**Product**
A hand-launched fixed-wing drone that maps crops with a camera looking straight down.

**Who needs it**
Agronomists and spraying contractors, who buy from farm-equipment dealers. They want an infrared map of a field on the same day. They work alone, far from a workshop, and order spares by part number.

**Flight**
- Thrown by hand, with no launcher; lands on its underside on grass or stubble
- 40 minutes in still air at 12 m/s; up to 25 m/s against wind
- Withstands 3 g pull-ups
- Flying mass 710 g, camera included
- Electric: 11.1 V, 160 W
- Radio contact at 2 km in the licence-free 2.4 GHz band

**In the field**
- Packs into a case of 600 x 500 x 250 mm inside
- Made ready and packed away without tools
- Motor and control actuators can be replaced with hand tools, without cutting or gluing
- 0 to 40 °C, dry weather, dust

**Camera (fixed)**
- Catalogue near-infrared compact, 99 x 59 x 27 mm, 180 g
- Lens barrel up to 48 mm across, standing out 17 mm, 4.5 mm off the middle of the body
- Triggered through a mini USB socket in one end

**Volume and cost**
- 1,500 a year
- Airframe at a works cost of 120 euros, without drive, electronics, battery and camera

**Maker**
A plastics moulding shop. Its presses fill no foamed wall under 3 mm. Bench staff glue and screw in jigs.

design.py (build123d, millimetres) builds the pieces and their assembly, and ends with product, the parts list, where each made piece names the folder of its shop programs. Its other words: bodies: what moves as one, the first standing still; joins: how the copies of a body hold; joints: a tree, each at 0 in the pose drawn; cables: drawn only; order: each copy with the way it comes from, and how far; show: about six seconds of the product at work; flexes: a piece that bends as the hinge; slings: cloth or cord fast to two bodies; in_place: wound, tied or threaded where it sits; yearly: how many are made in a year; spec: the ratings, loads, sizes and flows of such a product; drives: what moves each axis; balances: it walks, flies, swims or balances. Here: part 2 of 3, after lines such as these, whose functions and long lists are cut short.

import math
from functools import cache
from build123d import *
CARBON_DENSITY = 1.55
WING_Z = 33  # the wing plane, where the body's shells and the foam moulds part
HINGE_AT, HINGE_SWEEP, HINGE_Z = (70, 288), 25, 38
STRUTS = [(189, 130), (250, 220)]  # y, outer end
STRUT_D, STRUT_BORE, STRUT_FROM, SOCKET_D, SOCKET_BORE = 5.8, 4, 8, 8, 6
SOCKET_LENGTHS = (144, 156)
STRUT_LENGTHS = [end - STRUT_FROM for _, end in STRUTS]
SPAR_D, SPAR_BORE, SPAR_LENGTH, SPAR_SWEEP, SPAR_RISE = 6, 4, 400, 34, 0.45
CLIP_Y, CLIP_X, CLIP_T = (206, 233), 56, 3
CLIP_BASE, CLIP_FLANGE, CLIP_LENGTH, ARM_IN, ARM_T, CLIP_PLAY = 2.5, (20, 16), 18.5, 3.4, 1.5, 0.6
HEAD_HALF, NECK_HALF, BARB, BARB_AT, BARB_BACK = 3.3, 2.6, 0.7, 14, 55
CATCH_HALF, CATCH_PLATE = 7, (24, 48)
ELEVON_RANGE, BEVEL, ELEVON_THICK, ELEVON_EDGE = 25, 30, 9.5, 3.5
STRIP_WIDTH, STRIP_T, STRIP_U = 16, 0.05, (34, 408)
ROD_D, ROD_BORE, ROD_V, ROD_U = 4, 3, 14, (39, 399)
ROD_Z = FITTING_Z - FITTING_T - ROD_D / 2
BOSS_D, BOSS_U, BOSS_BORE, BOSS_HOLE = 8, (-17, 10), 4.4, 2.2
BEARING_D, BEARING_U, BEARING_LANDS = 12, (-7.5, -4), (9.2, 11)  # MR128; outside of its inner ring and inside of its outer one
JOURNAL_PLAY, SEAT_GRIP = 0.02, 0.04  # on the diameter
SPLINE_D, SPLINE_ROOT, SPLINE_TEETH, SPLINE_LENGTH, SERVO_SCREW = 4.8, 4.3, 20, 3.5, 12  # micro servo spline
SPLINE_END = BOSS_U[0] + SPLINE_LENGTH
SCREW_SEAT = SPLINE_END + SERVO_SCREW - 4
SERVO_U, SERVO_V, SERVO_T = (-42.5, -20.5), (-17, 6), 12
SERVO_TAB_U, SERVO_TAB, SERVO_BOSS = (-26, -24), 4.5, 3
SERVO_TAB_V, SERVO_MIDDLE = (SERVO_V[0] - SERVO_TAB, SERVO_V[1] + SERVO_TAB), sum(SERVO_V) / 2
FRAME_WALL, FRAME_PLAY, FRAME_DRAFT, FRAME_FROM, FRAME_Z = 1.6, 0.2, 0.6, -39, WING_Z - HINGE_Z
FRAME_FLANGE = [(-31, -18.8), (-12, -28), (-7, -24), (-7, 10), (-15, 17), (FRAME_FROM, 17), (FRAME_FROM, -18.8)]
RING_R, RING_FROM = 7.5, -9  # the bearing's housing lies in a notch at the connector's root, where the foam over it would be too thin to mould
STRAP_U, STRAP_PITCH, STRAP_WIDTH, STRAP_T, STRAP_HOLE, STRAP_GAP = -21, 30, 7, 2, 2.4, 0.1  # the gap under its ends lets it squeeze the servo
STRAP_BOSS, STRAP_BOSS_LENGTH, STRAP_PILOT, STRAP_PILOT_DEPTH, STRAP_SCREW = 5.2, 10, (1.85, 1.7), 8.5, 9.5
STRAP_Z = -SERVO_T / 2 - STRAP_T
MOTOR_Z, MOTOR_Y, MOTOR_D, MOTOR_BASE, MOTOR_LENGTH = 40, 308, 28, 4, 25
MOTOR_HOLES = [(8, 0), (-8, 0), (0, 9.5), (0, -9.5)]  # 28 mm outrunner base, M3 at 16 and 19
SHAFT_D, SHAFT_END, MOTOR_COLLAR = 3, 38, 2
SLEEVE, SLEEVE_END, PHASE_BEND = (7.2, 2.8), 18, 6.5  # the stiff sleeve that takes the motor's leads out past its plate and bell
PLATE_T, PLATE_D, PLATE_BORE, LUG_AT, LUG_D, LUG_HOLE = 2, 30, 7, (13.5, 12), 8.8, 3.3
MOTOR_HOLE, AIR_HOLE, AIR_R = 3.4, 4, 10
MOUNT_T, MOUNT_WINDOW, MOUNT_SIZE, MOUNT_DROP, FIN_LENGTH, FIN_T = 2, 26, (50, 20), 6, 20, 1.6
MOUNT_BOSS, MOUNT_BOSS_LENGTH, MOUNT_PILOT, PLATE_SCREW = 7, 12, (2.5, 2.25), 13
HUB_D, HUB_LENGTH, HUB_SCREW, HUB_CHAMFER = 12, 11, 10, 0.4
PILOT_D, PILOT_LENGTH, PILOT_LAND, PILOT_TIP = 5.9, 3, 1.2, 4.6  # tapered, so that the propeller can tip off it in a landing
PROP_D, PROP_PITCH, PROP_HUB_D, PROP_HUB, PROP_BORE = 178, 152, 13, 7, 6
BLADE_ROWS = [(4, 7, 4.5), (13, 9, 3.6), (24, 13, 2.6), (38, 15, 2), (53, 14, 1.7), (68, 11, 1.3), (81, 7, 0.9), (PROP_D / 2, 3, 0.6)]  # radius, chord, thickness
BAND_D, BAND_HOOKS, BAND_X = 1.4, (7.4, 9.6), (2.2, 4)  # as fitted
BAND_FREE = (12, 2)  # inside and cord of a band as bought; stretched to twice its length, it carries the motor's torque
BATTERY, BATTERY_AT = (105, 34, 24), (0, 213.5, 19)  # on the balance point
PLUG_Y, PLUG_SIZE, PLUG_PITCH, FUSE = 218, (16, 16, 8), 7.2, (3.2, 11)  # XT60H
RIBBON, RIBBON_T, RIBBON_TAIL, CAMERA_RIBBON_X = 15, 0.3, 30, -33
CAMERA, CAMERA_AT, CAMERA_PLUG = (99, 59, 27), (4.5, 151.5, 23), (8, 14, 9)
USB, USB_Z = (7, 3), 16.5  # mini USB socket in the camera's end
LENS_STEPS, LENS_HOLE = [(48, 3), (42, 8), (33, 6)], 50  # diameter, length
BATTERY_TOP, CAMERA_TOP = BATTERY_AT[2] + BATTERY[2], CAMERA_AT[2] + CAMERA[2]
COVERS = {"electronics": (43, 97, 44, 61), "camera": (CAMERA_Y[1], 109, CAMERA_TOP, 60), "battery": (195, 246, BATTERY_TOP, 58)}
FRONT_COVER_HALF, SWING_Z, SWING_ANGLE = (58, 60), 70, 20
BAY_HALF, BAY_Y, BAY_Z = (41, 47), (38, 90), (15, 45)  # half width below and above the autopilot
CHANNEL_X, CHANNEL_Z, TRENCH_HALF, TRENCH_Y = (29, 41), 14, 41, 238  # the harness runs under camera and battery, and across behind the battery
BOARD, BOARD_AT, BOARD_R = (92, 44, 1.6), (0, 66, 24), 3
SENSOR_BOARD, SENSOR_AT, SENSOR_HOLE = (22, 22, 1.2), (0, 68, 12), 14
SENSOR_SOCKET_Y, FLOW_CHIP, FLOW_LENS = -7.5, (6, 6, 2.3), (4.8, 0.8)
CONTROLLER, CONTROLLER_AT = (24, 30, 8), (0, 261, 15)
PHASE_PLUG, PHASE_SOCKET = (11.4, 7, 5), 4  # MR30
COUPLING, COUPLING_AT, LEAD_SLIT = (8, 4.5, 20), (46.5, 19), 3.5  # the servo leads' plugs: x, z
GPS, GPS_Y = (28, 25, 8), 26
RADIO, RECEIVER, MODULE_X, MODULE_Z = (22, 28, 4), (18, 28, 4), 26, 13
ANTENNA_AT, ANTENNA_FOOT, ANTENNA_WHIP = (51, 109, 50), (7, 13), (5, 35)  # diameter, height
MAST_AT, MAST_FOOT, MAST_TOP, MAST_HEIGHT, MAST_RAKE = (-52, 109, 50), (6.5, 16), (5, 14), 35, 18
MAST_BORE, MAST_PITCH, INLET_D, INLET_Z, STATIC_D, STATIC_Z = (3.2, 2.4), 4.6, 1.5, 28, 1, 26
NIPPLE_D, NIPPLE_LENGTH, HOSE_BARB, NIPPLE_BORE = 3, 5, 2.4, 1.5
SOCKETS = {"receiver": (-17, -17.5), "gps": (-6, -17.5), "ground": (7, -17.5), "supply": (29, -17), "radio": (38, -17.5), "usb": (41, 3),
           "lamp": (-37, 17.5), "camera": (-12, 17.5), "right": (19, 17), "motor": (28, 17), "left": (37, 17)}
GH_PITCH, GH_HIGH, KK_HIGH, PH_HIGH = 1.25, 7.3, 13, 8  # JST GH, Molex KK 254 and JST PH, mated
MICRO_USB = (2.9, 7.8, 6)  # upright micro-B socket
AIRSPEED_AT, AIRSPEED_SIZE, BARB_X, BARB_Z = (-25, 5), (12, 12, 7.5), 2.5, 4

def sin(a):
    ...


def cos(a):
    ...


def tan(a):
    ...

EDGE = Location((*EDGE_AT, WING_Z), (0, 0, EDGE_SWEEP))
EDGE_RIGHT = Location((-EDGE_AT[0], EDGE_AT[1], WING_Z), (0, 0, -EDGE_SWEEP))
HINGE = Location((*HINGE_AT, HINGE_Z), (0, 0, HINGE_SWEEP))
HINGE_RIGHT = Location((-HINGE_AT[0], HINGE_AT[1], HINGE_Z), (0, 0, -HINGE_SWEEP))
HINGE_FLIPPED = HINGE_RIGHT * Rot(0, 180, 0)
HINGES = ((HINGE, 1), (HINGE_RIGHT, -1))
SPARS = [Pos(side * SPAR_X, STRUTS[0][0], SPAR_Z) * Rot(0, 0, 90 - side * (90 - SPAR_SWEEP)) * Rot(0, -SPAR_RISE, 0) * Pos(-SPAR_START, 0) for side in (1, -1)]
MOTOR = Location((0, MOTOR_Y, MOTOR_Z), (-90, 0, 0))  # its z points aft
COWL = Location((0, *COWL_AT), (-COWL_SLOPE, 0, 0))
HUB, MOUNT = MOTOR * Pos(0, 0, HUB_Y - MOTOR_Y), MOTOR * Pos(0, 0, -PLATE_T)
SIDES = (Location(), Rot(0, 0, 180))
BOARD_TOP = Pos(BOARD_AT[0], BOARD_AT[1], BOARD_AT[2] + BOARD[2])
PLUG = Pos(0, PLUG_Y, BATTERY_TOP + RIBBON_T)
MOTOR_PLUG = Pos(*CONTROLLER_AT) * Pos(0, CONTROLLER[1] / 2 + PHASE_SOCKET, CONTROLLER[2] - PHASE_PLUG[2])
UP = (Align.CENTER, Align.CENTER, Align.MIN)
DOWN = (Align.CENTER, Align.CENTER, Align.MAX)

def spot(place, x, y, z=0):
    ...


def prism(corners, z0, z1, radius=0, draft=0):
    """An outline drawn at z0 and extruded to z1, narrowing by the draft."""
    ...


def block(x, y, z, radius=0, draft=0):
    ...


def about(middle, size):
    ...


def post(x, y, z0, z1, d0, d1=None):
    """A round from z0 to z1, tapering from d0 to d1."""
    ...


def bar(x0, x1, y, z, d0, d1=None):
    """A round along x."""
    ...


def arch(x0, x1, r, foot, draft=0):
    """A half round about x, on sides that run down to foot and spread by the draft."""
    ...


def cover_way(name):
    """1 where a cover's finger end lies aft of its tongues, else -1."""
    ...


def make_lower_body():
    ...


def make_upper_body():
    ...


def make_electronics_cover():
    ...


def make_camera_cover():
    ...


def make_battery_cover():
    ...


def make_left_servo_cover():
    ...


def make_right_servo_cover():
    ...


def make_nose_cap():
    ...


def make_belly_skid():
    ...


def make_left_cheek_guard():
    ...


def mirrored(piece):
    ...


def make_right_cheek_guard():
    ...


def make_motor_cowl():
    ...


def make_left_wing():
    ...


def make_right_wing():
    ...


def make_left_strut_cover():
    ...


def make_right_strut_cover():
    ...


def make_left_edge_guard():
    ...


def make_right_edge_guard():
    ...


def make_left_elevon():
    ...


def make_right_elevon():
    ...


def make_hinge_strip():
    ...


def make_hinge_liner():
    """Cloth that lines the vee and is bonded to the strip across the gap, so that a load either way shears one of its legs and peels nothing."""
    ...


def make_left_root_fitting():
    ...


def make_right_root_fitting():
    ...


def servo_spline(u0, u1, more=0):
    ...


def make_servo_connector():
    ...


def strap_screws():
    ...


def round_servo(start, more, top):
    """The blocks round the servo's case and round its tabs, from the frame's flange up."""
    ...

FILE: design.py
@cache
def frame_blank():
    foot = STRAP_GAP - SERVO_T / 2
    with BuildPart() as part:
        add(prism(FRAME_FLANGE, FRAME_Z, FRAME_Z + FRAME_WALL, draft=FRAME_DRAFT))
        add(round_servo(FRAME_FROM, FRAME_PLAY + FRAME_WALL, SERVO_T / 2 + FRAME_WALL))
        add([post(u, v, foot, foot + STRAP_BOSS_LENGTH, STRAP_BOSS, STRAP_BOSS - 0.25) for u, v in strap_screws()])
        add(arch(BOSS_U[0], BEARING_U[1], RING_R, FRAME_Z, 1))
        add(bar(RING_FROM, BEARING_U[1], 0, 0, 2 * RING_R).intersect(block((-20, 0), (-10, 10), (-10, FRAME_Z))).solid())
    return part.solid()


def frame_rooms():
    """The servo's bed with the slots for its tabs, the way up for its spline, and the pilot holes."""
    foot = STRAP_GAP - SERVO_T / 2
    return [*round_servo(SERVO_U[0], FRAME_PLAY, SERVO_T / 2), arch(SERVO_U[1], RING_FROM, BEARING_LANDS[1] / 2, FRAME_Z, 1),
            *[post(u, v, foot, foot + STRAP_PILOT_DEPTH, *STRAP_PILOT) for u, v in strap_screws()]]


def bearing_seat():
    """With a lead-in, and a shoulder for the outer ring."""
    (floor, mouth), seat, bore = BEARING_U, (BEARING_D - SEAT_GRIP) / 2, BEARING_LANDS[1] / 2
    with BuildPart() as part:
        with BuildSketch():
            Polygon((RING_FROM, 0), (mouth, 0), (mouth, seat + 0.3), (mouth - 0.3, seat), (floor, seat), (floor, bore), (RING_FROM, bore), align=None)
        revolve(axis=Axis.X)
    return part.solid()


@cache
def make_left_servo_frame():
    with BuildPart() as part:
        add(frame_blank())
        for room in (*frame_rooms(), bearing_seat()):
            add(room, mode=Mode.SUBTRACT)
    return part.part


def make_right_servo_frame():
    return mirrored(make_left_servo_frame())


def make_servo_strap():
    with BuildPart() as part:
        with BuildSketch():
            SlotCenterToCenter(STRAP_PITCH, STRAP_WIDTH)
            with GridLocations(STRAP_PITCH, 0, 2, 1):
                Circle(STRAP_HOLE / 2, mode=Mode.SUBTRACT)
        extrude(amount=STRAP_T)
    return part.part


def make_bearing_inner_ring():
    with BuildPart() as part:
        add(bar(*BEARING_U, 0, 0, BEARING_LANDS[0]))
        add(bar(*BEARING_U, 0, 0, BOSS_D), mode=Mode.SUBTRACT)
    return part.part


def make_bearing_outer_ring():  # with its seals
    with BuildPart() as part:
        add(bar(*BEARING_U, 0, 0, BEARING_D))
        add(bar(*BEARING_U, 0, 0, BEARING_LANDS[0] + 0.04), mode=Mode.SUBTRACT)
        add([bar(face, face + way * 0.2, 0, 0, BEARING_LANDS[1]) for face, way in zip(BEARING_U, (1, -1))], mode=Mode.SUBTRACT)
    return part.part


def make_wing_clip():
    """The barbs let go at 8 N (20 N when the nylon is dry), which the flange spreads over 250 mm2 of foam."""
    tip, out, root = ARM_IN - BARB, ARM_IN + ARM_T, CLIP_BASE + 0.6
    half = [(CLIP_BASE / 2, out + 0.6), (CLIP_BASE, out + 0.6), (root, out), (CLIP_LENGTH, out), (CLIP_LENGTH, ARM_IN + 0.5),
            (BARB_AT + BARB + 1, tip), (BARB_AT + BARB / tan(BARB_BACK), tip), (BARB_AT, ARM_IN), (root, ARM_IN), (CLIP_BASE, ARM_IN - 0.6)]
    with BuildPart() as part:
        with BuildSketch():
            Polygon(*[(x, -y) for x, y in half], *half[::-1], align=None)
        extrude(amount=CLIP_T, dir=(0, 0, 1))
        for z in about(CLIP_T / 2, CLIP_FLANGE[1]):
            add(block((0, CLIP_BASE), about(0, CLIP_FLANGE[0]), (CLIP_T, z), draft=0.6))
    return part.part


def make_wing_catch():
    back = BARB_AT + 0.04
    half = [(BARB_AT - 6, 1.5), (BARB_AT - 2, HEAD_HALF), (back, HEAD_HALF), (back + (HEAD_HALF - NECK_HALF) / tan(BARB_BACK), NECK_HALF), (CATCH_PLATE[0] - 3, NECK_HALF),
            (CATCH_PLATE[0], CATCH_HALF), (CATCH_PLATE[1] - 1, CATCH_HALF), (CATCH_PLATE[1], CATCH_HALF - 1)]
    with BuildPart() as part:
        with BuildSketch():
            Polygon(*[(x, -y) for x, y in half], *half[::-1], align=None)
            with Locations(*[(CATCH_PLATE[0] + 7 + 10 * k, 0) for k in range(2)]):
                Circle(2.5, mode=Mode.SUBTRACT)  # keys for the glue
        extrude(amount=CLIP_T, dir=(0, 0, 1))
    return part.part


def carbon_tube(d, bore, length, lead_in=0.3):
    """A tube along x, bought cut to length and chamfered."""
    with BuildPart() as part:
        with BuildSketch(Plane.YZ):
            Circle(d / 2)
            Circle(bore / 2, mode=Mode.SUBTRACT)
        extrude(amount=length)
        chamfer(part.edges().filter_by(GeomType.CIRCLE), lead_in)
    return part.part


# ---------------------------------------------------------------- propeller drive

def lugs():
    return [(side * LUG_AT[0], LUG_AT[1]) for side in (1, -1)]


def mount_pilots():
    return [post(x, y, 0, -MOUNT_BOSS_LENGTH, *MOUNT_PILOT) for x, y in lugs()]


def make_motor_mount():
    wide, high = MOUNT_SIZE
    with BuildPart() as part:
        with BuildSketch():
            with Locations((0, MOUNT_DROP)):
                Rectangle(wide, high)
            Circle(MOUNT_WINDOW / 2, mode=Mode.SUBTRACT)
        extrude(amount=-MOUNT_T)
        with BuildSketch(Plane.XY.offset(-MOUNT_T)):
            with Locations(*[(side * (wide - FIN_T) / 2, MOUNT_DROP) for side in (1, -1)]):
                Rectangle(FIN_T, high)
        extrude(amount=-FIN_LENGTH, taper=0.75)
        with BuildSketch(Plane.XY.offset(-MOUNT_T)):
            with Locations(*lugs()):
                Circle(MOUNT_BOSS / 2)
        extrude(amount=MOUNT_T - MOUNT_BOSS_LENGTH, taper=0.75)
        add(mount_pilots(), mode=Mode.SUBTRACT)
    return part.part


def make_motor_plate():
    """Carries the motor; its two lugs are screwed to the mount from behind."""
    with BuildPart() as part:
        with BuildSketch():
            Circle(PLATE_D / 2)
            with Locations((0, LUG_AT[1])):
                SlotCenterToCenter(2 * LUG_AT[0], LUG_D)
            Circle(PLATE_BORE / 2, mode=Mode.SUBTRACT)
            with Locations(*MOTOR_HOLES):
                Circle(MOTOR_HOLE / 2, mode=Mode.SUBTRACT)
            with PolarLocations(AIR_R, 4, 45):
                Circle(AIR_HOLE / 2, mode=Mode.SUBTRACT)
            with Locations(*lugs()):
                Circle(LUG_HOLE / 2, mode=Mode.SUBTRACT)
        extrude(amount=PLATE_T)
    return part.part


def make_motor_stator():
    with BuildPart() as part:
        Cylinder(MOTOR_D / 2, MOTOR_BASE, align=UP)
        Cylinder(4.5, 20, align=UP)
        with BuildSketch(Plane((0, SLEEVE_END, MOTOR_BASE / 2), x_dir=(1, 0, 0), z_dir=(0, -1, 0))):
            SlotOverall(*SLEEVE)
        extrude(amount=SLEEVE_END - MOTOR_D / 2 + 1)
        with BuildSketch(Plane.XY.offset(MOTOR_BASE + 3)):
            Circle(7)
            with PolarLocations(8.3, 12):
                Rectangle(5, 2.8)
        extrude(amount=12)
        Cylinder(SHAFT_D / 2 + 0.02, 20, align=UP, mode=Mode.SUBTRACT)
        with Locations(*MOTOR_HOLES):
            Cylinder(1.5, MOTOR_BASE, align=UP, mode=Mode.SUBTRACT)
        with PolarLocations(AIR_R, 4, 45):
            Cylinder(AIR_HOLE / 2, MOTOR_BASE, align=UP, mode=Mode.SUBTRACT)
    return part.part


def make_motor_rotor():
    r, start = MOTOR_D / 2, MOTOR_BASE + 1
    with BuildPart() as part:
        with BuildSketch(Plane.XZ):
            Polygon((0, -1.5), (2.6, -1.5), (2.6, -0.1), (SHAFT_D / 2, -0.1), (SHAFT_D / 2, 20.1), (4, 20.1), (4, 22), (11.3, 22), (11.3, start), (r, start), (r, MOTOR_LENGTH - 3),
                    (r - 3, MOTOR_LENGTH), (4, MOTOR_LENGTH), (4, MOTOR_LENGTH + MOTOR_COLLAR), (SHAFT_D / 2, MOTOR_LENGTH + MOTOR_COLLAR),
                    (SHAFT_D / 2, SHAFT_END - 0.3), (SHAFT_D / 2 - 0.3, SHAFT_END), (0, SHAFT_END), align=None)
        revolve(axis=Axis.Z)
        with Locations((0, 0, 21)):
            with PolarLocations(7.8, 6):
                Cylinder(2.4, 5, align=UP, mode=Mode.SUBTRACT)
    return part.part


def make_propeller_hub():
    with BuildPart() as part:
        Cylinder(HUB_D / 2, HUB_LENGTH, align=UP)
        chamfer(part.edges().filter_by(GeomType.CIRCLE), HUB_CHAMFER)
        Cylinder(PILOT_D / 2, HUB_LENGTH + PILOT_LAND, align=UP)
        with Locations((0, 0, HUB_LENGTH + PILOT_LAND)):
            Cone(PILOT_D / 2, PILOT_TIP / 2, PILOT_LENGTH - PILOT_LAND, align=UP)
        Cylinder(SHAFT_D / 2 + 0.01, HUB_LENGTH + PILOT_LENGTH, align=UP, mode=Mode.SUBTRACT)
        with Locations((0, 0, HUB_LENGTH / 2)):
            Cylinder(1.5, HUB_D + 1, rotation=(90, 0, 0), mode=Mode.SUBTRACT)  # M3 through both walls
    return part.part


def make_propeller():
    sections = []
    for r, chord, thick in BLADE_ROWS:
        angle = min(math.degrees(math.atan(PROP_PITCH / (2 * math.pi * r))), 42)
        sections.append(Wire([Edge.make_ellipse(chord / 2, thick / 2, Plane((r, 0, PROP_HUB / 2), x_dir=(0, cos(angle), sin(angle)), z_dir=(1, 0, 0)))]))
    blade = Solid.make_loft(sections)
    with BuildPart() as part:
        Cylinder(PROP_HUB_D / 2, PROP_HUB, align=UP)
        fillet(part.edges().sort_by(Axis.Z)[-1], 1.5)
        add([blade, blade.rotate(Axis.Z, 180)])
        Cylinder(PROP_BORE / 2, PROP_HUB, align=UP, mode=Mode.SUBTRACT)
    return part.part


def make_rubber_band():
    """Hooked under both hub screws and stretched over the propeller's hub."""
    screw, back, wrap = HUB_LENGTH / 2, HUB_LENGTH + PROP_HUB + BAND_D / 2 - 0.1, 1.4 + BAND_D / 2

    def over(x):
        rim = math.sqrt((PROP_HUB_D / 2) ** 2 - x * x)
        return [(x, rim + 0.9, back - 2.2), (x, rim - 1.2, back), (x, 0, back), (x, 1.2 - rim, back), (x, -rim - 0.9, back - 2.2)]

    def hook(y, side):
        return [(side * wrap, y * 0.97, screw + 3), (side * wrap, y, screw), (0, y, screw - wrap), (-side * wrap, y, screw), (-side * wrap, y * 0.97, screw + 3)]

    path = Edge.make_spline([*hook(BAND_HOOKS[0], -1), *over(BAND_X[0]), *hook(-BAND_HOOKS[1], 1), *over(-BAND_X[1])[::-1]], periodic=True)
    with BuildPart() as part:
        for half in (path.trim(0, 0.5), path.trim(0.5, 1)):
            with BuildSketch(Plane(half @ 0, z_dir=half % 0)):
                Circle(BAND_D / 2)
            sweep(path=half)
    return part.part


# ---------------------------------------------------------------- fittings and bought units

def mast_blank():
    with BuildPart() as part:
        for z, (wide, long) in ((0, MAST_FOOT), (MAST_HEIGHT + 3, MAST_TOP)):
            with BuildSketch(Plane.XY.offset(z)):
                SlotOverall(long, wide, rotation=90)
        loft()
        split(bisect_by=Plane((0, 0, MAST_HEIGHT), z_dir=(0, -sin(MAST_RAKE), cos(MAST_RAKE))), keep=Keep.BOTTOM)
    return part.solid()


def mast_pins():
    """The passages for total and static pressure, and the pocket in which the status lamp shines"""
    return [*[post(0, y, 0, INLET_Z + 2, *MAST_BORE) for y in (-MAST_PITCH, 0)], post(0, MAST_PITCH, 0, INLET_Z, 3.15, 2.2)]


def make_pitot_mast():
    with BuildPart() as part:
        add(mast_blank())
        add(mast_pins(), mode=Mode.SUBTRACT)
        with BuildSketch(Plane((0, -MAST_PITCH, INLET_Z), z_dir=(0, -1, 0))):
            Circle(INLET_D / 2)
        extrude(amount=6, mode=Mode.SUBTRACT)
        with BuildSketch(Plane((0, 0, STATIC_Z), z_dir=(1, 0, 0))):  # static ports in both flanks, which cancels yaw
            Circle(STATIC_D / 2)
        extrude(amount=6, both=True, mode=Mode.SUBTRACT)
    return part.part


def board(size, radius):
    with BuildPart() as part:
        with BuildSketch():
            RectangleRounded(*size[:2], radius)
        extrude(amount=size[2])
    return part.part


def make_autopilot_board():
    return board(BOARD, BOARD_R)


def make_ground_sensor_board():
    return board(SENSOR_BOARD, 1)


def make_flow_sensor():
    with BuildPart() as part:
        Box(*FLOW_CHIP, align=DOWN)
        with Locations((0, 0, -FLOW_CHIP[2])):
            Cylinder(FLOW_LENS[0] / 2 - 0.6, 0.8, align=UP, mode=Mode.SUBTRACT)
    return part.part


def make_sensor_lens():
    d, high = FLOW_LENS
    with BuildPart() as part:
        Cylinder(d / 2, high, align=DOWN)
        chamfer(part.edges().sort_by(Axis.Z)[0], 0.4)
        Cylinder(d / 2 - 0.58, 0.7, align=UP)
    return part.part


def make_servo_case():
    with BuildPart() as part:
        add(block(SERVO_U, SERVO_V, about(0, SERVO_T), 1))
        add(block(SERVO_TAB_U, SERVO_TAB_V, about(0, SERVO_T)))
        add(bar(SERVO_U[1], SERVO_U[1] + SERVO_BOSS, 0, 0, 11))
        add(bar(SERVO_U[1], SERVO_U[1] + SERVO_BOSS, -7, 0, 6))
        add([bar(*SERVO_TAB_U, v, 0, 2) for v in (SERVO_V[0] - 2.5, SERVO_V[1] + 2.5)], mode=Mode.SUBTRACT)
        add(bar(SERVO_U[1] - 3, BOSS_U[0], 0, 0, SPLINE_D + 0.1), mode=Mode.SUBTRACT)
        add(bar(SERVO_U[1] - 3, SERVO_U[1], 0, 0, 9.6), mode=Mode.SUBTRACT)
    return part.part


def make_servo_output():
    with BuildPart() as part:
        add(bar(SERVO_U[1] - 2.9, BOSS_U[0], 0, 0, SPLINE_D))
        add(bar(SERVO_U[1] - 2.9, SERVO_U[1] - 0.1, 0, 0, 9.4))  # last gear
        add(servo_spline(BOSS_U[0], SPLINE_END))
        add(bar(SPLINE_END - 5.5, SPLINE_END, 0, 0, 2), mode=Mode.SUBTRACT)
    return part.part


def slab(size, radius=1):
    with BuildPart() as part:
        Box(*size, align=UP)
        fillet(part.edges().filter_by(Axis.Z), radius)
    return part.part


def make_battery():
    with BuildPart() as part:
        Box(*BATTERY, align=UP)
        fillet(part.edges(), 2.5)
        with Locations((30, -5.5, BATTERY[2])):
            Box(8, 12.5, 4.5, align=UP)  # balance plug
    return part.part


def pull_ribbon(across, high):
    """Bonded to one wall of a pocket, it runs under what lies there and up the other side; its tail, folded over the top, lifts that out."""
    half, t = across / 2, RIBBON_T
    with BuildPart() as part:
        with BuildSketch(Plane.YZ):
            Polygon((-half, high - 1), (-half - t, high - 1), (-half - t, -t), (half + t, -t), (half + t, high + t), (half - RIBBON_TAIL, high + t),
                    (half - RIBBON_TAIL, high), (half, high), (half, 0), (-half, 0), align=None)
        extrude(amount=RIBBON / 2, both=True)
    return part.part


def make_battery_plug():
    long, wide, high = PLUG_SIZE
    with BuildPart() as part:
        add(block((0, long), about(0, wide), (0, high)))
        add(block((-7.5, 0), about(0, wide - 2), (1, high - 1)))
        chamfer(part.edges().filter_by(Axis.X).group_by(Axis.Y)[-2], 1.5)  # the key
    return part.part


def make_power_socket():
    long, wide, high = PLUG_SIZE
    with BuildPart() as part:
        add(block((-long, 0), about(0, wide), (0, high)))
        add(make_battery_plug(), mode=Mode.SUBTRACT)
    return part.part


def make_supply_fuse():
    with BuildPart() as part:
        add(bar(0, -FUSE[1], 0, 0, FUSE[0]))
        chamfer(part.edges().sort_by(Axis.X)[0], 0.6)
    return part.part


def make_speed_controller():
    wide, _, high = PHASE_PLUG
    end, top = CONTROLLER[1] / 2, CONTROLLER[2]
    with BuildPart() as part:
        add(slab(CONTROLLER, 2))
        add(block(about(0, wide), (end, end + PHASE_SOCKET), (top - high, top)))
        add(block(about(0, wide - 2), (end, end + PHASE_SOCKET), (top - high + 1, top - 1)), mode=Mode.SUBTRACT)
    return part.part


def make_motor_plug():
    wide, long, high = PHASE_PLUG
    with BuildPart() as part:
        add(block(about(0, wide), (0, long), (0, high)))
        add(block(about(0, wide - 1.96), (0.5 - PHASE_SOCKET, 0), about(high / 2, high - 1.96)))
    return part.part


def make_hose_nipple():
    with BuildPart() as part:
        Cylinder(NIPPLE_D / 2, NIPPLE_LENGTH, align=UP)
        Cylinder(NIPPLE_D / 2 + 0.4, 0.8, align=DOWN)
        Cylinder(HOSE_BARB / 2, NIPPLE_LENGTH, align=DOWN)
        Cylinder(NIPPLE_BORE / 2, 2 * NIPPLE_LENGTH, mode=Mode.SUBTRACT)
    return part.part


def make_camera():
    with BuildPart() as part:
        add(slab(CAMERA, 5))
        z = 0
        for d, length in LENS_STEPS:
            add(post(-CAMERA_AT[0], 0, z, z - length, d))
            z -= length
        add(post(-CAMERA_AT[0], 0, z, z + 1.5, 22), mode=Mode.SUBTRACT)
        with Locations((-10, 0, CAMERA[2])):
            Box(64, 46, 0.5, align=DOWN, mode=Mode.SUBTRACT)  # screen
        with Locations((36, -8, CAMERA[2])):
            Cylinder(9, 0.5, align=DOWN, mode=Mode.SUBTRACT)  # dial
        add(block((-CAMERA[0] / 2, 6 - CAMERA[0] / 2), about(0, USB[0]), about(USB_Z, USB[1])), mode=Mode.SUBTRACT)
    return part.part


def make_camera_plug():
    with BuildPart() as part:
        add(block((-CAMERA_PLUG[0], 0), about(0, CAMERA_PLUG[1]), about(USB_Z, CAMERA_PLUG[2]), 1.5))
        add(block((0, 5.5), about(0, USB[0] + 0.04), about(USB_Z, USB[1] + 0.04)))
    return part.part


def make_gps_receiver():
    with BuildPart() as part:
        Box(GPS[1], GPS[1], GPS[2] / 2, align=DOWN)  # ceramic patch
        with Locations((0, 0, -GPS[2] / 2)):
            Box(GPS[0], GPS[1], 1, align=DOWN)
            Box(GPS[0], 16, GPS[2] / 2, align=DOWN)
    return part.part


def make_antenna():
    with BuildPart() as part:
        Cylinder(ANTENNA_FOOT[0] / 2, ANTENNA_FOOT[1], align=UP)
        chamfer(part.edges().sort_by(Axis.Z)[-1], 0.8)
        Cylinder(ANTENNA_WHIP[0] / 2, ANTENNA_FOOT[1] + ANTENNA_WHIP[1], align=UP)
        fillet(part.edges().sort_by(Axis.Z)[-1], 1)
    return part.part


def make_status_lamp():
    with BuildPart() as part:
        Cylinder(1.5, 5, align=UP)
        fillet(part.edges().sort_by(Axis.Z)[-1], 1.2)
        Box(0.5, 2.4, 2, align=DOWN)
    return part.part


def socket(wide, deep, high, plug):
    """A keyed board socket with its plug in it"""
    with BuildPart() as part:
        Box(wide, deep, high - plug, align=UP)
        Box(wide - 1.5, deep - 1, high, align=UP)
        with Locations((0, deep / 2 - 0.5, high - plug)):
            Box(wide / 3, 1, plug - 0.5, align=UP)  # latch
    return part.part


def gh_socket(ways):
    return socket(GH_PITCH * (ways - 1) + 4.5, 4.25, GH_HIGH, 3)


def make_usb_socket():
    with BuildPart() as part:
        Box(*MICRO_USB, align=UP)
        with Locations((0, 0, MICRO_USB[2])):
            Box(1.85, 6.9, 3.5, align=DOWN, mode=Mode.SUBTRACT)  # USB micro-B mouth
    return part.part


def make_airspeed_sensor():
    with BuildPart() as part:
        Box(*AIRSPEED_SIZE, align=UP)
        with BuildSketch(Plane((0, AIRSPEED_SIZE[1] / 2, BARB_Z), x_dir=(1, 0, 0), z_dir=(0, 1, 0))):
            with Locations((BARB_X, 0), (-BARB_X, 0)):
                Circle(1.2)
                Circle(0.5, mode=Mode.SUBTRACT)
        extrude(amount=4)
    return part.part


def screw(d, length, head_d, head_h, key):
    """A socket screw: cap head, or button head if that is lower than d."""
    with BuildPart() as part:
        Cylinder(head_d / 2, head_h, align=UP)
        fillet(part.edges().sort_by(Axis.Z)[-1], 0.3 if head_h >= d else head_h * 0.7)
        Cylinder(d / 2, length, align=DOWN)
        chamfer(part.edges().sort_by(Axis.Z)[0], 0.12 * d)
        with BuildSketch(Plane.XY.offset(head_h)):
            RegularPolygon(key / 2, 6, major_radius=False)
        extrude(amount=-head_h * 0.55, mode=Mode.SUBTRACT)
    return part.part


def tapping_screw(d, length, head_d, head_h):
    """A pan-head screw for plastics."""
    with BuildPart() as part:
        with BuildSketch(Plane.XZ):
            Polygon((0, -length), (0.1 * d, -length), (d / 2, 0.8 * d - length), (d / 2, 0), (head_d / 2, 0), (head_d / 2, 0.58 * head_h), (head_d / 3, head_h), (0, head_h), align=None)
        revolve(axis=Axis.Z)
        with BuildSketch(Plane.XY.offset(head_h)):
            Rectangle(d, d / 4)
            Rectangle(d / 4, d)
        extrude(amount=-0.58 * head_h, mode=Mode.SUBTRACT)
    return part.part


def on_board(name):
    return BOARD_TOP * Pos(*SOCKETS[name])


if __name__ == "__main__":
    front_strut, rear_strut = [carbon_tube(STRUT_D, STRUT_BORE, length) for length in STRUT_LENGTHS]
    front_tube, rear_tube = [carbon_tube(SOCKET_D, SOCKET_BORE, length) for length in SOCKET_LENGTHS]
    rod = carbon_tube(ROD_D, ROD_BORE, ROD_U[1] - ROD_U[0], 0.15)
    clip, catch, strip, connector = make_wing_clip(), make_wing_catch(), make_hinge_strip(), make_servo_connector()
    liner, nipple, coupling = make_hinge_liner(), make_hose_nipple(), socket(*COUPLING, 5)
    servo_case, servo_output, band = make_servo_case(), make_servo_output(), make_rubber_band()

    gh4, kk3, plate_screw = gh_socket(4), socket(7.6, 5.8, KK_HIGH, 5), tapping_screw(2.9, PLATE_SCREW, 5.5, 2.4)
    spar, strap, strap_screw = carbon_tube(SPAR_D, SPAR_BORE, SPAR_LENGTH), make_servo_strap(), tapping_screw(2.2, STRAP_SCREW, 4.2, 1.8)
    inner_ring, outer_ring = make_bearing_inner_ring(), make_bearing_outer_ring()
    motor_screw, hub_screw, servo_screw = screw(3, 6, 5.7, 1.65, 2), screw(3, HUB_SCREW, 5.7, 1.65, 2), screw(2, SERVO_SCREW, 3.8, 2, 1.5)
    assembly = Compound(children=[
        Location() * make_lower_body(),  # Lower body-1
        Location() * make_upper_body(),  # Upper body-1
        Location() * make_battery_cover(),  # Battery cover-1
        Location() * make_camera_cover(),  # Camera cover-1
        Location() * make_electronics_cover(),  # Electronics cover-1
        Location() * make_left_servo_cover(),  # Left servo cover-1
        Location() * make_right_servo_cover(),  # Right servo cover-1
        Location() * make_nose_cap(),  # Nose cap-1
        Location() * make_belly_skid(),  # Belly skid-1
        Location() * make_left_cheek_guard(),  # Left cheek guard-1
        Location() * make_right_cheek_guard(),  # Right cheek guard-1
        COWL * make_motor_cowl(),  # Motor cowl-1
        Pos(-SOCKET_LENGTHS[0] / 2, STRUTS[0][0], WING_Z) * front_tube,  # Front socket tube-1
        Pos(-SOCKET_LENGTHS[1] / 2, STRUTS[1][0], WING_Z) * rear_tube,  # Rear socket tube-1
        *[Pos(0, y, WING_Z - CLIP_T) * side * Pos(CLIP_X, 0) * clip for side in SIDES for y in CLIP_Y],  # Wing clip
        Location() * make_left_wing(),  # Left wing-1
        Location() * make_right_wing(),  # Right wing-1
        EDGE * make_left_edge_guard(),  # Left edge guard-1
        EDGE_RIGHT * make_right_edge_guard(),  # Right edge guard-1
        *[Pos(0, STRUTS[0][0], WING_Z) * side * Pos(STRUT_FROM, 0) * front_strut for side in SIDES],  # Front strut
        *[Pos(0, STRUTS[1][0], WING_Z) * side * Pos(STRUT_FROM, 0) * rear_strut for side in SIDES],  # Rear strut
        *[Pos(0, y, WING_Z - CLIP_T) * side * Pos(CLIP_X, 0) * catch for side in SIDES for y in CLIP_Y],  # Wing catch
        *[place * spar for place in SPARS],  # Wing spar
        Location() * make_left_strut_cover(),  # Left strut cover-1
        Location() * make_right_strut_cover(),  # Right strut cover-1
        HINGE * make_left_elevon(),  # Left elevon-1
        HINGE_RIGHT * make_right_elevon(),  # Right elevon-1
        HINGE * Pos(sum(STRIP_U) / 2, 0) * strip,  # Hinge strip-1
        HINGE_RIGHT * Pos(-sum(STRIP_U) / 2, 0) * strip,  # Hinge strip-2
        HINGE * Pos(sum(STRIP_U) / 2, 0) * liner,  # Hinge liner-1
        HINGE_RIGHT * Pos(-sum(STRIP_U) / 2, 0) * liner,  # Hinge liner-2
        HINGE * Pos(ROD_U[0], ROD_V, ROD_Z) * rod,  # Elevon rod-1
        HINGE_RIGHT * Pos(-ROD_U[1], ROD_V, ROD_Z) * rod,  # Elevon rod-2
        HINGE * make_left_root_fitting(),  # Left root fitting-1
        HINGE_RIGHT * make_right_root_fitting(),  # Right root fitting-1
        HINGE * make_left_servo_frame(),  # Left servo frame-1
        HINGE_RIGHT * make_right_servo_frame(),  # Right servo frame-1
        *[place * outer_ring for place in (HINGE, HINGE_FLIPPED)],  # Bearing outer ring
        *[place * inner_ring for place in (HINGE, HINGE_FLIPPED)],  # Bearing inner ring
        *[place * Pos(side * STRAP_U, SERVO_MIDDLE, STRAP_Z) * Rot(0, 0, 90) * strap for place, side in HINGES],  # Servo strap
        *[place * Pos(side * u, v, STRAP_Z) * Rot(180, 0, 0) * strap_screw for place, side in HINGES for u, v in strap_screws()],  # Strap screw
        *[place * servo_case for place in (HINGE, HINGE_FLIPPED)],  # Servo case
        *[place * servo_output for place in (HINGE, HINGE_FLIPPED)],  # Servo output
        *[place * connector for place in (HINGE, HINGE_FLIPPED)],  # Servo connector
        *[place * Pos(SCREW_SEAT, 0) * Rot(0, 90, 0) * servo_screw for place in (HINGE, HINGE_FLIPPED)],  # Servo screw
        MOUNT * make_motor_mount(),  # Motor mount-1
        MOUNT * make_motor_plate(),  # Motor plate-1
        *[MOTOR * Pos(x, y) * plate_screw for x, y in lugs()],  # Plate screw
        MOTOR * make_motor_stator(),  # Motor stator-1
        MOTOR * make_motor_rotor(),  # Motor rotor-1
        *[MOUNT * Pos(x, y) * Rot(180, 0, 0) * motor_screw for x, y in MOTOR_HOLES],  # Motor screw
        HUB * make_propeller_hub(),  # Propeller hub-1
        *[HUB * side * Pos(0, SHAFT_D / 2 + HUB_SCREW, HUB_LENGTH / 2) * Rot(-90, 0, 0) * hub_screw for side in SIDES],  # Hub screw
        HUB * Pos(0, 0, HUB_LENGTH) * make_propeller(),  # Propeller-1
        *[HUB * side * band for side in SIDES],  # Rubber band
        Pos(*CONTROLLER_AT) * make_speed_controller(),  # Speed controller-1
        MOTOR_PLUG * make_motor_plug(),  # Motor plug-1
        *[Pos(side * COUPLING_AT[0], TRENCH_Y, COUPLING_AT[1]) * Rot(0, 0, side * 90) * coupling for side in (1, -1)],  # Servo coupling
        Pos(*BATTERY_AT) * make_battery(),  # Battery-1
        Pos(*BATTERY_AT) * pull_ribbon(*BATTERY[1:]),  # Battery ribbon-1
        PLUG * make_battery_plug(),  # Battery plug-1
        PLUG * make_power_socket(),  # Power socket-1
        PLUG * Pos(-PLUG_SIZE[0], 0, PLUG_SIZE[2] / 2) * make_supply_fuse(),  # Supply fuse-1
        Pos(CAMERA_RIBBON_X, *CAMERA_AT[1:]) * Rot(0, 0, 180) * pull_ribbon(*CAMERA[1:]),  # Camera ribbon-1
        Pos(*CAMERA_AT) * make_camera(),  # Camera-1
        Pos(*CAMERA_AT) * Pos(-CAMERA[0] / 2, 0) * make_camera_plug(),  # Camera plug-1
        Pos(*BOARD_AT) * make_autopilot_board(),  # Autopilot board-1
        on_board("supply") * socket(5.9, 4.5, PH_HIGH, 2),  # Supply socket-1
        *[on_board(name) * kk3 for name in ("left", "right", "motor")],  # Servo socket
        *[on_board(name) * gh4 for name in ("camera", "gps", "radio")],  # Signal socket
        on_board("lamp") * gh_socket(5),  # Lamp socket-1
        on_board("receiver") * gh_socket(3),  # Receiver socket-1
        on_board("ground") * gh_socket(7),  # Sensor socket-1
        on_board("usb") * make_usb_socket(),  # USB socket-1
        BOARD_TOP * Pos(*AIRSPEED_AT) * make_airspeed_sensor(),  # Airspeed sensor-1
        Pos(*SENSOR_AT) * make_ground_sensor_board(),  # Ground sensor board-1
        Pos(*SENSOR_AT) * Pos(0, SENSOR_SOCKET_Y, SENSOR_BOARD[2]) * slab((12, 6, 4.25), 0.3),  # Ribbon socket-1
        Pos(*SENSOR_AT) * make_flow_sensor(),  # Flow sensor-1
        Pos(*SENSOR_AT) * Pos(0, 0, -FLOW_CHIP[2]) * make_sensor_lens(),  # Sensor lens-1
        Pos(0, GPS_Y, WING_Z) * make_gps_receiver(),  # GPS receiver-1
        Pos(MODULE_X, BOARD_AT[1], MODULE_Z) * slab(RADIO),  # Data radio-1
        Pos(-MODULE_X, BOARD_AT[1], MODULE_Z) * slab(RECEIVER),  # Backup receiver-1
        Pos(*ANTENNA_AT) * make_antenna(),  # Antenna-1
        Pos(*MAST_AT) * make_pitot_mast(),  # Pitot mast-1
        *[Pos(*MAST_AT) * Pos(0, y) * nipple for y in (-MAST_PITCH, 0)],  # Hose nipple
        Pos(*MAST_AT) * Pos(0, MAST_PITCH) * make_status_lamp(),  # Status lamp-1
    ])


FOAM, YELLOW, BLACK = "#58524f plastic", "#f6c20e plastic", "black plastic"
AFT, AHEAD, LEFT, RIGHT, RISE, FALL = (0, 1, 0), (0, -1, 0), (1, 0, 0), (-1, 0, 0), (0, 0, 1), (0, 0, -1)


def made(folder, material, finish, **more):
    return {"folder": folder, "material": material, "finish": finish, **more}


def foam(folder):
    return made(folder, "foam", FOAM)


def bought(name, grams, finish=BLACK, **more):
    return {"bought": name, "grams": grams, "finish": finish, **more}


def carbon(d, bore, length, kind="pultruded"):
    return bought(f"{kind} carbon tube {d} x {bore} x {length}", round(math.pi / 4 * (d * d - bore * bore) * length * CARBON_DENSITY / 1000, 1))


def ribbon(across, high):
    length = across + 2 * high + RIBBON_TAIL
    return bought(f"polyester ribbon {RIBBON} x {RIBBON_T} x {length}", round(length * RIBBON * RIBBON_T / 1000, 1), "red plastic", material="fabric", flexible=True)


def tapped(d, pitch, start, end):
    return {"male": False, "d": d, "pitch": pitch, "from": start, "to": end}


def lead(d, colour, *way):
    return {"d": d, "finish": f"{colour} rubber", "through": [["airframe", *point] for point in way]}


def cores(d, colours, *way):
    """Wires that run side by side along one way."""
    across, steps = Vector(LEFT), []
    for at, heading in way:
        level = Vector(heading[1], -heading[0]).normalized() if any(heading[:2]) else across
        across = level if level.dot(across) >= 0 else -level
        steps.append((Vector(at), across * d, heading))
    return [lead(d, colour, *[(tuple(at + step * (k - (len(colours) - 1) / 2)), heading) for at, step, heading in steps]) for k, colour in enumerate(colours)]


def along_hinge(side):
    return side * cos(HINGE_SWEEP), sin(HINGE_SWEEP), 0


def swung_in(name):
    return {"put": [f"{name.capitalize()} cover-1"], "turn": {"at": [0, COVERS[name][0], SWING_Z], "axis": [cover_way(name), 0, 0], "angle": SWING_ANGLE}, "from": RISE, "travel": 30}


def plug_top(name, high, dx=0):
    return spot(on_board(name), dx, 0, high), FALL


def battery_wire(colour, side, y, z):
    """It lies in a loop, so that the plug can be lifted out of the hatch and pulled from its socket with both hands."""
    x, turn = 46, 231 + side
    return lead(POWER_WIRE, colour, ((x, y, BATTERY_TOP), (0, 1, 0.8)), ((x, 219, z), AFT), ((x, turn, z), AFT), ((x - 9, turn + 9, z), RIGHT), ((x - 18, turn, z), AHEAD),
                (spot(PLUG, PLUG_SIZE[0], side * PLUG_PITCH / 2, PLUG_SIZE[2] / 2), RIGHT))


def power_wire(colour, side, z):
    """The controller's own lead, looped likewise."""
    x, (back, y, pin) = -3 * side, spot(PLUG, -PLUG_SIZE[0], side * PLUG_PITCH / 2, PLUG_SIZE[2] / 2)
    bend = (TRENCH_Y + 1 - y) / 2
    return lead(POWER_WIRE, colour, ((x, CONTROLLER_FRONT, 20.5), AHEAD), ((x, TRENCH_Y - 1, 29.5), RISE), ((x, TRENCH_Y - 1, z - 9), RISE), ((x - 9, TRENCH_Y + 0.5, z), RIGHT),
                ((back - 9, TRENCH_Y + 1, z), RIGHT), ((back - 9 - bend, y + bend, (z + pin) / 2), AHEAD), ((back - 9, y, pin), LEFT), ((back, y, pin), LEFT))


def supply_wire(colour, side, start):
    x, y, step = CHANNEL_X[0] + 2, BOARD_AT[1] + SOCKETS["supply"][1], side * 0.7
    return lead(1.3, colour, (start, RIGHT), ((-42 + step, 224, 45), AFT), ((-33, 236 + step, 39), (1, 0.3, -1)), ((-27, 238 + step, 26), (0.3, 0, -1)), ((-18, 239 + step, 17), LEFT),
                ((x - 5, 239 + step, 17), LEFT), ((x + step, 233, 16), AHEAD), ((x + step, 220, HARNESS_Z), AHEAD), ((x + step, 110, HARNESS_Z), AHEAD), ((x + step, 84, 19), AHEAD),
                ((29 + side, 48, 19), AHEAD), ((29 + side, 40, 26), RISE), ((29 + side, 40, 34), RISE), ((29 + side, y - 4.5, 38.5), AFT), plug_top("supply", PH_HIGH, side))


def servo_lead(side):
    x, y, z = spot(HINGE, SERVO_U[0], -11.5, 3)
    inward, end = (-side * cos(HINGE_SWEEP), -sin(HINGE_SWEEP), 0), side * COUPLING_AT[0]
    return cores(1, SERVO_CORES, ((side * x, y, z), inward), ((side * 27, 250, 42), AHEAD), ((side * 31, 241, 43), (side, -1, 0)), ((end - side * 5, TRENCH_Y, 43.5), (side, 0, 0)),
                 ((end, TRENCH_Y, COUPLING_AT[1] + COUPLING[2]), FALL))


def pulse_lead(colours, name, x, *start):
    """Along the channel to a socket at the autopilot's rear edge."""
    top = plug_top(name, KK_HIGH)
    end, y, z = top[0]
    return cores(1, colours, *start, ((x, 220, HARNESS_Z), AHEAD), ((x, 126, HARNESS_Z), AHEAD), ((x, 107, 25), (0, -1, 1)), (((x + 3 * end) / 4, 95, 37), ((end - x) / 12, -1, 1)),
                 ((end, y + 3.5, z + 3.8), AHEAD), top)


def module_lead(colours, name, start, heading=AHEAD):
    """Round the autopilot's front edge to a socket there."""
    top = plug_top(name, GH_HIGH)
    x, y, z = top[0]
    rise = BAY_Y[0] + 3
    return cores(0.7, colours, (start, heading), ((x, rise, start[2] + 7), RISE), ((x, (rise + y) / 2, z + 5), AFT), top)


def hose(y, side):
    """From the mast to the airspeed sensor; 2 mm bore, pushed 4 mm over the barb at each end"""
    end = spot(BOARD_TOP, AIRSPEED_AT[0] + side * BARB_X, AIRSPEED_AT[1] + AIRSPEED_SIZE[1] / 2 + 4, BARB_Z)
    return lead(3, "white", ((MAST_X, MAST_Y + y, MAST_Z - NIPPLE_LENGTH), FALL), ((MAST_X + 11, MAST_Y + y - 2, 32), (1, -0.35, -0.3)),
                ((end[0] - 4, MAST_Y + y - 11, end[2]), (1, -1, 0)), (end, AHEAD))


POWER_WIRE, PHASE_WIRE = 2.8, 2  # 16 and 18 AWG silicone
SERVO_CORES, DATA_CORES = ("brown", "red", "orange"), ("red", "yellow", "green", "black")
MAST_X, MAST_Y, MAST_Z = MAST_AT
CONTROLLER_FRONT, HARNESS_Z, MODULE_FRONT = CONTROLLER_AT[1] - CONTROLLER[1] / 2, CHANNEL_Z + 1.2, BOARD_AT[1] - RADIO[1] / 2
BOARD_PARTS = ["Supply socket-1", "Receiver socket-1", "Lamp socket-1", "Sensor socket-1", "USB socket-1", "Airspeed sensor-1",
               *[f"{kind} socket-{k}" for kind in ("Servo", "Signal") for k in (1, 2, 3)]]
POCKETED = ["Speed controller-1", "Servo coupling-1", "Servo coupling-2", "Data radio-1", "Backup receiver-1"]
SERVO = "micro servo 5 V 0.4 N m, metal gears, ball bearing"
MOTOR_NAME = "brushless outrunner motor 2826, 1400 rpm/V, 11.1 V 160 W, with short sleeved leads"
BEARING = "sealed stainless ball bearing MR128-2RS, 8 x 12 x 3.5"
product = {
    "name": "Flying-wing crop mapping drone",
    "yearly": 1500,
    "pieces": {
        "Lower body": foam("lower_body"),
        "Upper body": foam("upper_body"),
        "Battery cover": foam("battery_cover"),
        "Camera cover": foam("camera_cover"),
        "Electronics cover": foam("electronics_cover"),
        "Left servo cover": foam("left_servo_cover"),
        "Right servo cover": foam("right_servo_cover"),
        "Left wing": foam("left_wing"),
        "Right wing": foam("right_wing"),
        "Left strut cover": foam("left_strut_cover"),
        "Right strut cover": foam("right_strut_cover"),
        "Left elevon": foam("left_elevon"),
        "Right elevon": foam("right_elevon"),
        "Nose cap": made("nose_cap", "PC", YELLOW),
        "Belly skid": made("belly_skid", "PC", YELLOW),
        "Left cheek guard": made("left_cheek_guard", "PC", YELLOW),
        "Right cheek guard": made("right_cheek_guard", "PC", YELLOW),
        "Left edge guard": made("left_edge_guard", "PC", YELLOW),
        "Right edge guard": made("right_edge_guard", "PC", YELLOW),
        "Hinge strip": made("hinge_strip", "PET", FOAM, flexible=True),
        "Hinge liner": made("hinge_liner", "fabric", FOAM),
        "Motor cowl": made("motor_cowl", "ASA", YELLOW),
        "Servo connector": made("servo_connector", "PA6-GF30", YELLOW),
        "Left servo frame": made("left_servo_frame", "PA6-GF30", FOAM),
        "Right servo frame": made("right_servo_frame", "PA6-GF30", FOAM),
        "Servo strap": made("servo_strap", "aluminium 5052-H32", "aluminium"),
        "Left root fitting": made("left_root_fitting", "PA6-GF30", FOAM),
        "Right root fitting": made("right_root_fitting", "PA6-GF30", FOAM),
        "Wing clip": made("wing_clip", "PA6", BLACK),
        "Wing catch": made("wing_catch", "PA6", BLACK),
        "Motor mount": made("motor_mount", "PA6-GF30", BLACK),
        "Motor plate": made("motor_plate", "aluminium 5052-H32", "aluminium"),
        "Pitot mast": made("pitot_mast", "PC", "clear"),
        "Propeller hub": made("propeller_hub", "aluminium 6061-T6", "aluminium"),
        "Autopilot board": made("autopilot_board", "FR4", "green plastic"),
        "Ground sensor board": made("ground_sensor_board", "FR4", "green plastic"),
        "Front socket tube": carbon(SOCKET_D, SOCKET_BORE, SOCKET_LENGTHS[0]),
        "Rear socket tube": carbon(SOCKET_D, SOCKET_BORE, SOCKET_LENGTHS[1]),
        "Front strut": carbon(STRUT_D, STRUT_BORE, STRUT_LENGTHS[0], "ground pultruded"),
        "Rear strut": carbon(STRUT_D, STRUT_BORE, STRUT_LENGTHS[1], "ground pultruded"),
        "Wing spar": carbon(SPAR_D, SPAR_BORE, SPAR_LENGTH),
        "Elevon rod": carbon(ROD_D, ROD_BORE, ROD_U[1] - ROD_U[0], "45 degree roll-wrapped"),
        "Servo case": bought(SERVO, 14),
        "Servo output": bought(SERVO, 1, "brass",
                               threads=[tapped(2, 0.4, [SPLINE_END, 0, 0], [SPLINE_END - 5.5, 0, 0])]),
        "Bearing outer ring": bought(BEARING, 0.6, "stainless steel"),
        "Bearing inner ring": bought(BEARING, 0.4, "stainless steel"),
        "Strap screw": {"bought": f"TAPPING 2.2x{STRAP_SCREW}", "finish": "stainless steel"},
        # The metric screws of servos, motor and hub go in with thread locker
        "Servo screw": {"bought": f"ISO4762 M2x{SERVO_SCREW}", "finish": "stainless steel"},
        "Motor stator": bought(MOTOR_NAME, 28, "blackened steel",
                               threads=[tapped(3, 0.5, [x, y, 0], [x, y, MOTOR_BASE]) for x, y in MOTOR_HOLES]),
        "Motor rotor": bought(MOTOR_NAME, 22, "blackened steel"),
        "Motor screw": {"bought": "ISO7380 M3x6", "finish": "stainless steel"},
        "Plate screw": {"bought": f"TAPPING 2.9x{PLATE_SCREW}", "finish": "stainless steel"},
        "Hub screw": {"bought": f"ISO7380 M3x{HUB_SCREW}", "finish": "stainless steel"},
        "Propeller": bought("pusher propeller 7 x 6 inch, glass-filled nylon", 7, "#8f9498 plastic"),
        "Rubber band": bought(f"EPDM rubber band, 50 Shore A, {BAND_FREE[0]} inside and {BAND_FREE[1]} thick when free, stretched", 0.2, "black rubber", material="rubber"),
        "Speed controller": bought("brushless speed controller 20 A 3S, reversing, with signal-loss cut-off and MR30 outlet", 15, "blue plastic"),
        "Motor plug": bought("MR30 three-pole connector 15 A", 1, "yellow plastic"),
        "Battery": bought("lithium-polymer battery 3S 11.1 V 2150 mAh with protection board and thermistor", 160, "#30343c plastic"),
        "Battery plug": bought("XT60H connector 30 A, female", 3.5, "yellow plastic"),
        "Power socket": bought("XT60H connector 30 A, male", 3.5, "yellow plastic"),
        "Supply fuse": bought("in-line fuse 3 A, sleeved", 0.5),
        "Servo coupling": bought("3-way servo plug with its extension socket, 3 A", 1),
        "Battery ribbon": ribbon(*BATTERY[1:]),
        "Camera ribbon": ribbon(*CAMERA[1:]),
        "Camera": bought("compact camera 12 MP near-infrared, with its own cell", 180),
        "Camera plug": bought("mini USB angled plug", 2),
        "Supply socket": bought("JST PH 2-way socket with plug, 2 A", 0.3, "white plastic"),
        "Servo socket": bought("Molex KK 254 3-way socket with plug, 4 A", 0.5, "white plastic"),
        "Signal socket": bought("JST GH 4-way socket with plug", 0.3, "white plastic"),
        "Receiver socket": bought("JST GH 3-way socket with plug", 0.3, "white plastic"),
        "Lamp socket": bought("JST GH 5-way socket with plug", 0.3, "white plastic"),
        "Sensor socket": bought("JST GH 7-way socket with plug", 0.4, "white plastic"),
        "Ribbon socket": bought("JST GH 7-way side-entry socket with plug", 0.4, "white plastic"),
        "Airspeed sensor": bought("differential pressure sensor XGZP6899D 1 kPa 3.3 V", 1),
        "USB socket": bought("USB micro-B socket, upright", 0.3, "stainless steel"),
        "Flow sensor": bought("optic-flow sensor PMW3901MB 3.3 V", 0.2),
        "Sensor lens": bought("LN03-ZSZ lens for the PMW3901MB, 42 degree field", 0.1, "clear"),
        "GPS receiver": bought("GPS receiver module 5 V with 25 mm ceramic patch", 12, "#b9a48a plastic"),
        "Data radio": bought("2.4 GHz radio modem module 5 V 100 mW", 4, "blue plastic"),
        "Backup receiver": bought("2.4 GHz remote-control receiver 5 V", 3),
        "Antenna": bought("2.4 GHz stub antenna with U.FL lead", 3),
        "Hose nipple": bought("nylon hose nipple, 3 mm stub to 2 mm hose", 0.1, "white plastic"),
        "Status lamp": bought("RGB LED 3 mm 20 mA on leads", 0.2, "clear"),
    },
    "bodies": {
        "airframe": ["Lower body-1"],
        "propeller": ["Motor rotor-1", "Propeller hub-1", "Hub screw-1", "Hub screw-2", "Propeller-1", "Rubber band-1", "Rubber band-2"],
        "left elevon": ["Servo output-1", "Servo connector-1", "Servo screw-1", "Bearing inner ring-1", "Left root fitting-1", "Left elevon-1", "Elevon rod-1"],
        "right elevon": ["Servo output-2", "Servo connector-2", "Servo screw-2", "Bearing inner ring-2", "Right root fitting-1", "Right elevon-1", "Elevon rod-2"],
    },
    "joins": [
        # Glue on the foam goes on open, primed faces. Skins, films and shells take a contact adhesive for polypropylene;
        # servo frames, struts, catches, strut covers and spars take a slow two-part acrylic one, and lie in a jig until it has set
        *[[name, "Lower body-1", "glue"] for name in ("Front socket tube-1", "Rear socket tube-1", "Upper body-1", "Belly skid-1")],
        *[[name, "Upper body-1", "glue"] for name in ("Motor cowl-1", "Antenna-1", "Pitot mast-1")],
        *[[name, shell, "glue"] for shell in ("Lower body-1", "Upper body-1") for name in (
            "Motor mount-1", "Left servo frame-1", "Right servo frame-1", "Nose cap-1", "Left cheek guard-1", "Right cheek guard-1", "Battery ribbon-1", "Camera ribbon-1", *[f"Wing clip-{k}" for k in (1, 2, 3, 4)])],
        # Double-sided tape, which peels off for service
        *[[name, "Lower body-1", "glue"] for name in ("Autopilot board-1", "Ground sensor board-1", "GPS receiver-1")],
        *[[name, "Pitot mast-1", "glue"] for name in ("Status lamp-1", "Hose nipple-1", "Hose nipple-2")],
        ["Sensor lens-1", "Flow sensor-1", "press"],
        *[[name, "Ground sensor board-1", "solder"] for name in ("Ribbon socket-1", "Flow sensor-1")],
        *[[name, "Autopilot board-1", "solder"] for name in BOARD_PARTS],
        ["Supply fuse-1", "Power socket-1", "solder"],
        *[[name, "Lower body-1", "press"] for name in ("Battery-1", "Camera-1", "Left servo cover-1", "Right servo cover-1", *POCKETED)],
        ["Autopilot board-1", "Lower body-1", "snap"],
        *[[name, "Upper body-1", "snap"] for name in ("Battery cover-1", "Camera cover-1", "Electronics cover-1")],
        # The mated XT60 pair lies loose on its leads, on top of the battery
        ["Battery plug-1", "Battery ribbon-1", "rests"],
        # Plugs hold by their sprung contacts
        ["Battery plug-1", "Power socket-1", "press"], ["Motor plug-1", "Speed controller-1", "press"], ["Camera plug-1", "Camera-1", "press"],
        *[[f"Wing catch-{k}", f"Wing clip-{k}", "snap"] for k in (1, 2, 3, 4)],
        *[join for k, side in ((1, "Left"), (2, "Right")) for join in (
            [f"Bearing outer ring-{k}", f"{side} servo frame-1", "press"],
            *[[name, half, "glue"] for half in (f"{side} wing-1", f"{side} strut cover-1") for name in (
                f"Front strut-{k}", f"Rear strut-{k}", f"Wing catch-{2 * k - 1}", f"Wing catch-{2 * k}")],
            *[[name, f"{side} wing-1", "glue"] for name in (f"{side} strut cover-1", f"Wing spar-{k}", f"{side} edge guard-1", f"Hinge strip-{k}", f"Hinge liner-{k}")],
            *[[name, f"{side} elevon-1", "glue"] for name in (f"{side} root fitting-1", f"Elevon rod-{k}", f"Hinge strip-{k}", f"Hinge liner-{k}")],
            [f"Hinge liner-{k}", f"Hinge strip-{k}", "glue"],
            [f"Elevon rod-{k}", f"{side} root fitting-1", "glue"])],
        # The bands are stretched and hooked, not tied
        *[[f"Rubber band-{k}", name, "tie"] for k in (1, 2) for name in ("Propeller-1", "Hub screw-1", "Hub screw-2")],
    ],
    "joints": [
        {"name": "propeller", "type": "hinge", "on": "airframe", "moves": "propeller", "at": [0, MOTOR_Y, MOTOR_Z], "axis": AHEAD},
        *[{"name": name, "type": "hinge", "on": "airframe", "moves": name, "at": [side * HINGE_AT[0], HINGE_AT[1], HINGE_Z],
           "axis": [cos(HINGE_SWEEP), side * sin(HINGE_SWEEP), 0], "range": [-ELEVON_RANGE, ELEVON_RANGE], "flexes": f"Hinge strip-{k}"}
          for name, side, k in (("left elevon", 1, 1), ("right elevon", -1, 2))],
    ],
    "slings": [["Hinge liner-1", "airframe", "left elevon"], ["Hinge liner-2", "airframe", "right elevon"]],
    "drives": [
        {"joint": "propeller", "by": ["Motor stator-1", "Motor rotor-1"], "rated": 0.08, "peak": 0.1, "speed": 72000},
        {"joint": "left elevon", "by": ["Servo case-1", "Servo output-1"], "rated": 0.16, "peak": 0.4, "speed": 500},
        {"joint": "right elevon", "by": ["Servo case-2", "Servo output-2"], "rated": 0.16, "peak": 0.4, "speed": 500},
    ],
    "balances": True,
    # Rails. 11.1 V, 14 A peak: battery > XT60 (pulling it is the only hard stop) > the 20 A speed controller's own 16 AWG pair > MR30 > three phase wires > motor.
    # 11.1 V, 1.4 A peak: XT60 > 3 A in-line fuse > 24 AWG pair > supply socket > 2 A fuse > step-down converter on the autopilot.
    # 5 V, 3 A: converter > both servos (1 A each at stall, three-wire leads with a coupling behind the battery), GPS, data radio, backup receiver, camera trigger.
    # 3.3 V, 0.6 A: regulator > microcontroller, log memory, inertial unit, magnetometer, barometer, airspeed sensor, ground sensor (ribbon), status lamp.
    # The autopilot's timers give the servo and throttle pulses; the throttle stays at zero until the aircraft has been armed and thrown, and again once it has been disarmed after landing
    "cables": [
        battery_wire("black", -1, 203, 50), battery_wire("red", 1, 208, 47),
        power_wire("black", -1, 50.3), power_wire("red", 1, 47.3),
        supply_wire("black", -1, spot(PLUG, -PLUG_SIZE[0], -6, 2)), supply_wire("red", 1, spot(PLUG, -PLUG_SIZE[0] - FUSE[1], 0, PLUG_SIZE[2] / 2)),
        # phase wires, cut to 28 beyond the motor's sleeve: their one bend gives the plug its 4 of travel, and they can't sag out of the air outlet
        *cores(PHASE_WIRE, ("red", "yellow", "black"), (spot(MOTOR_PLUG, 0, PHASE_PLUG[1], PHASE_PLUG[2] / 2), AFT),
               (spot(MOTOR, 0, SLEEVE_END + PHASE_BEND, MOTOR_BASE / 2 - PHASE_BEND), AFT), (spot(MOTOR, 0, SLEEVE_END, MOTOR_BASE / 2), RISE)),
        # throttle pulse and its return
        *pulse_lead(("brown", "white"), "motor", 36.7, ((8, CONTROLLER_FRONT, 20.5), AHEAD), ((14, 239.5, 20), LEFT), ((30, 239.5, 19.5), LEFT), ((36.7, 233, 16.5), (0, -1, -0.2))),
        *servo_lead(1), *servo_lead(-1),
        *pulse_lead(SERVO_CORES, "left", 39.3, ((COUPLING_AT[0], TRENCH_Y, COUPLING_AT[1]), FALL), ((42, TRENCH_Y, HARNESS_Z), RIGHT), ((37.5, 233.5, HARNESS_Z), AHEAD)),
        *pulse_lead(SERVO_CORES, "right", 34, ((-COUPLING_AT[0], TRENCH_Y, COUPLING_AT[1]), FALL), ((-41, TRENCH_Y, HARNESS_Z), LEFT), ((28, TRENCH_Y + 1, HARNESS_Z), LEFT),
                    ((34, 233, HARNESS_Z), AHEAD)),
        *module_lead(DATA_CORES, "gps", (-6, GPS_Y + 8, WING_Z - GPS[2] + 1), AFT),
        *module_lead(DATA_CORES, "radio", (34, MODULE_FRONT, MODULE_Z + 3)),
        *module_lead(("red", "white", "black"), "receiver", (-20, MODULE_FRONT, MODULE_Z + 3)),
        *module_lead(("red", *["grey"] * 5, "black"), "ground", (0, SENSOR_AT[1] + SENSOR_SOCKET_Y - 3, SENSOR_AT[2] + 4)),
        # camera trigger, USB, with a loop that lets the camera be lifted out
        *cores(0.7, DATA_CORES, ((-49, CAMERA_AT[1] + CAMERA_PLUG[1] / 2, 39.5), AFT), ((-49, 174, 39.5), AFT), ((-49, 178, 43.5), RISE), ((-49, 174, 47.5), AHEAD), ((-49, 142, 47.5), AHEAD),
               ((-48, 121, 40.5), AHEAD), ((-41, 111, 41), (1, -1, 0)), ((-20, 91, 39), (1, -1, 0)), ((-13.5, 85.5, 37.5), (1, -1, -0.7)), plug_top("camera", GH_HIGH)),
        # status lamp
        *cores(0.5, DATA_CORES, ((MAST_X, MAST_Y + MAST_PITCH, MAST_Z - 2), FALL), ((MAST_X - 3, 111, 39), (-0.3, -1, -0.4)), ((-52, 99, 37), (1, -0.6, 0)), ((-39, 91, 37), (0.6, -1, 0)),
               ((-37, 86.5, 36.5), (0, -1, -0.3)), plug_top("lamp", GH_HIGH)),
        # antenna coax, plugged on the radio before the autopilot covers it
        lead(1.2, "black", (ANTENNA_AT, FALL), ((*ANTENNA_AT[:2], 43), FALL), ((45, 104, 30), (-1, -1, -0.8)), ((38, 94, 22.5), (-0.3, -1, -0.4)), ((35, 81, 21), AHEAD),
             ((35, 77, MODULE_Z + RADIO[2]), FALL)),
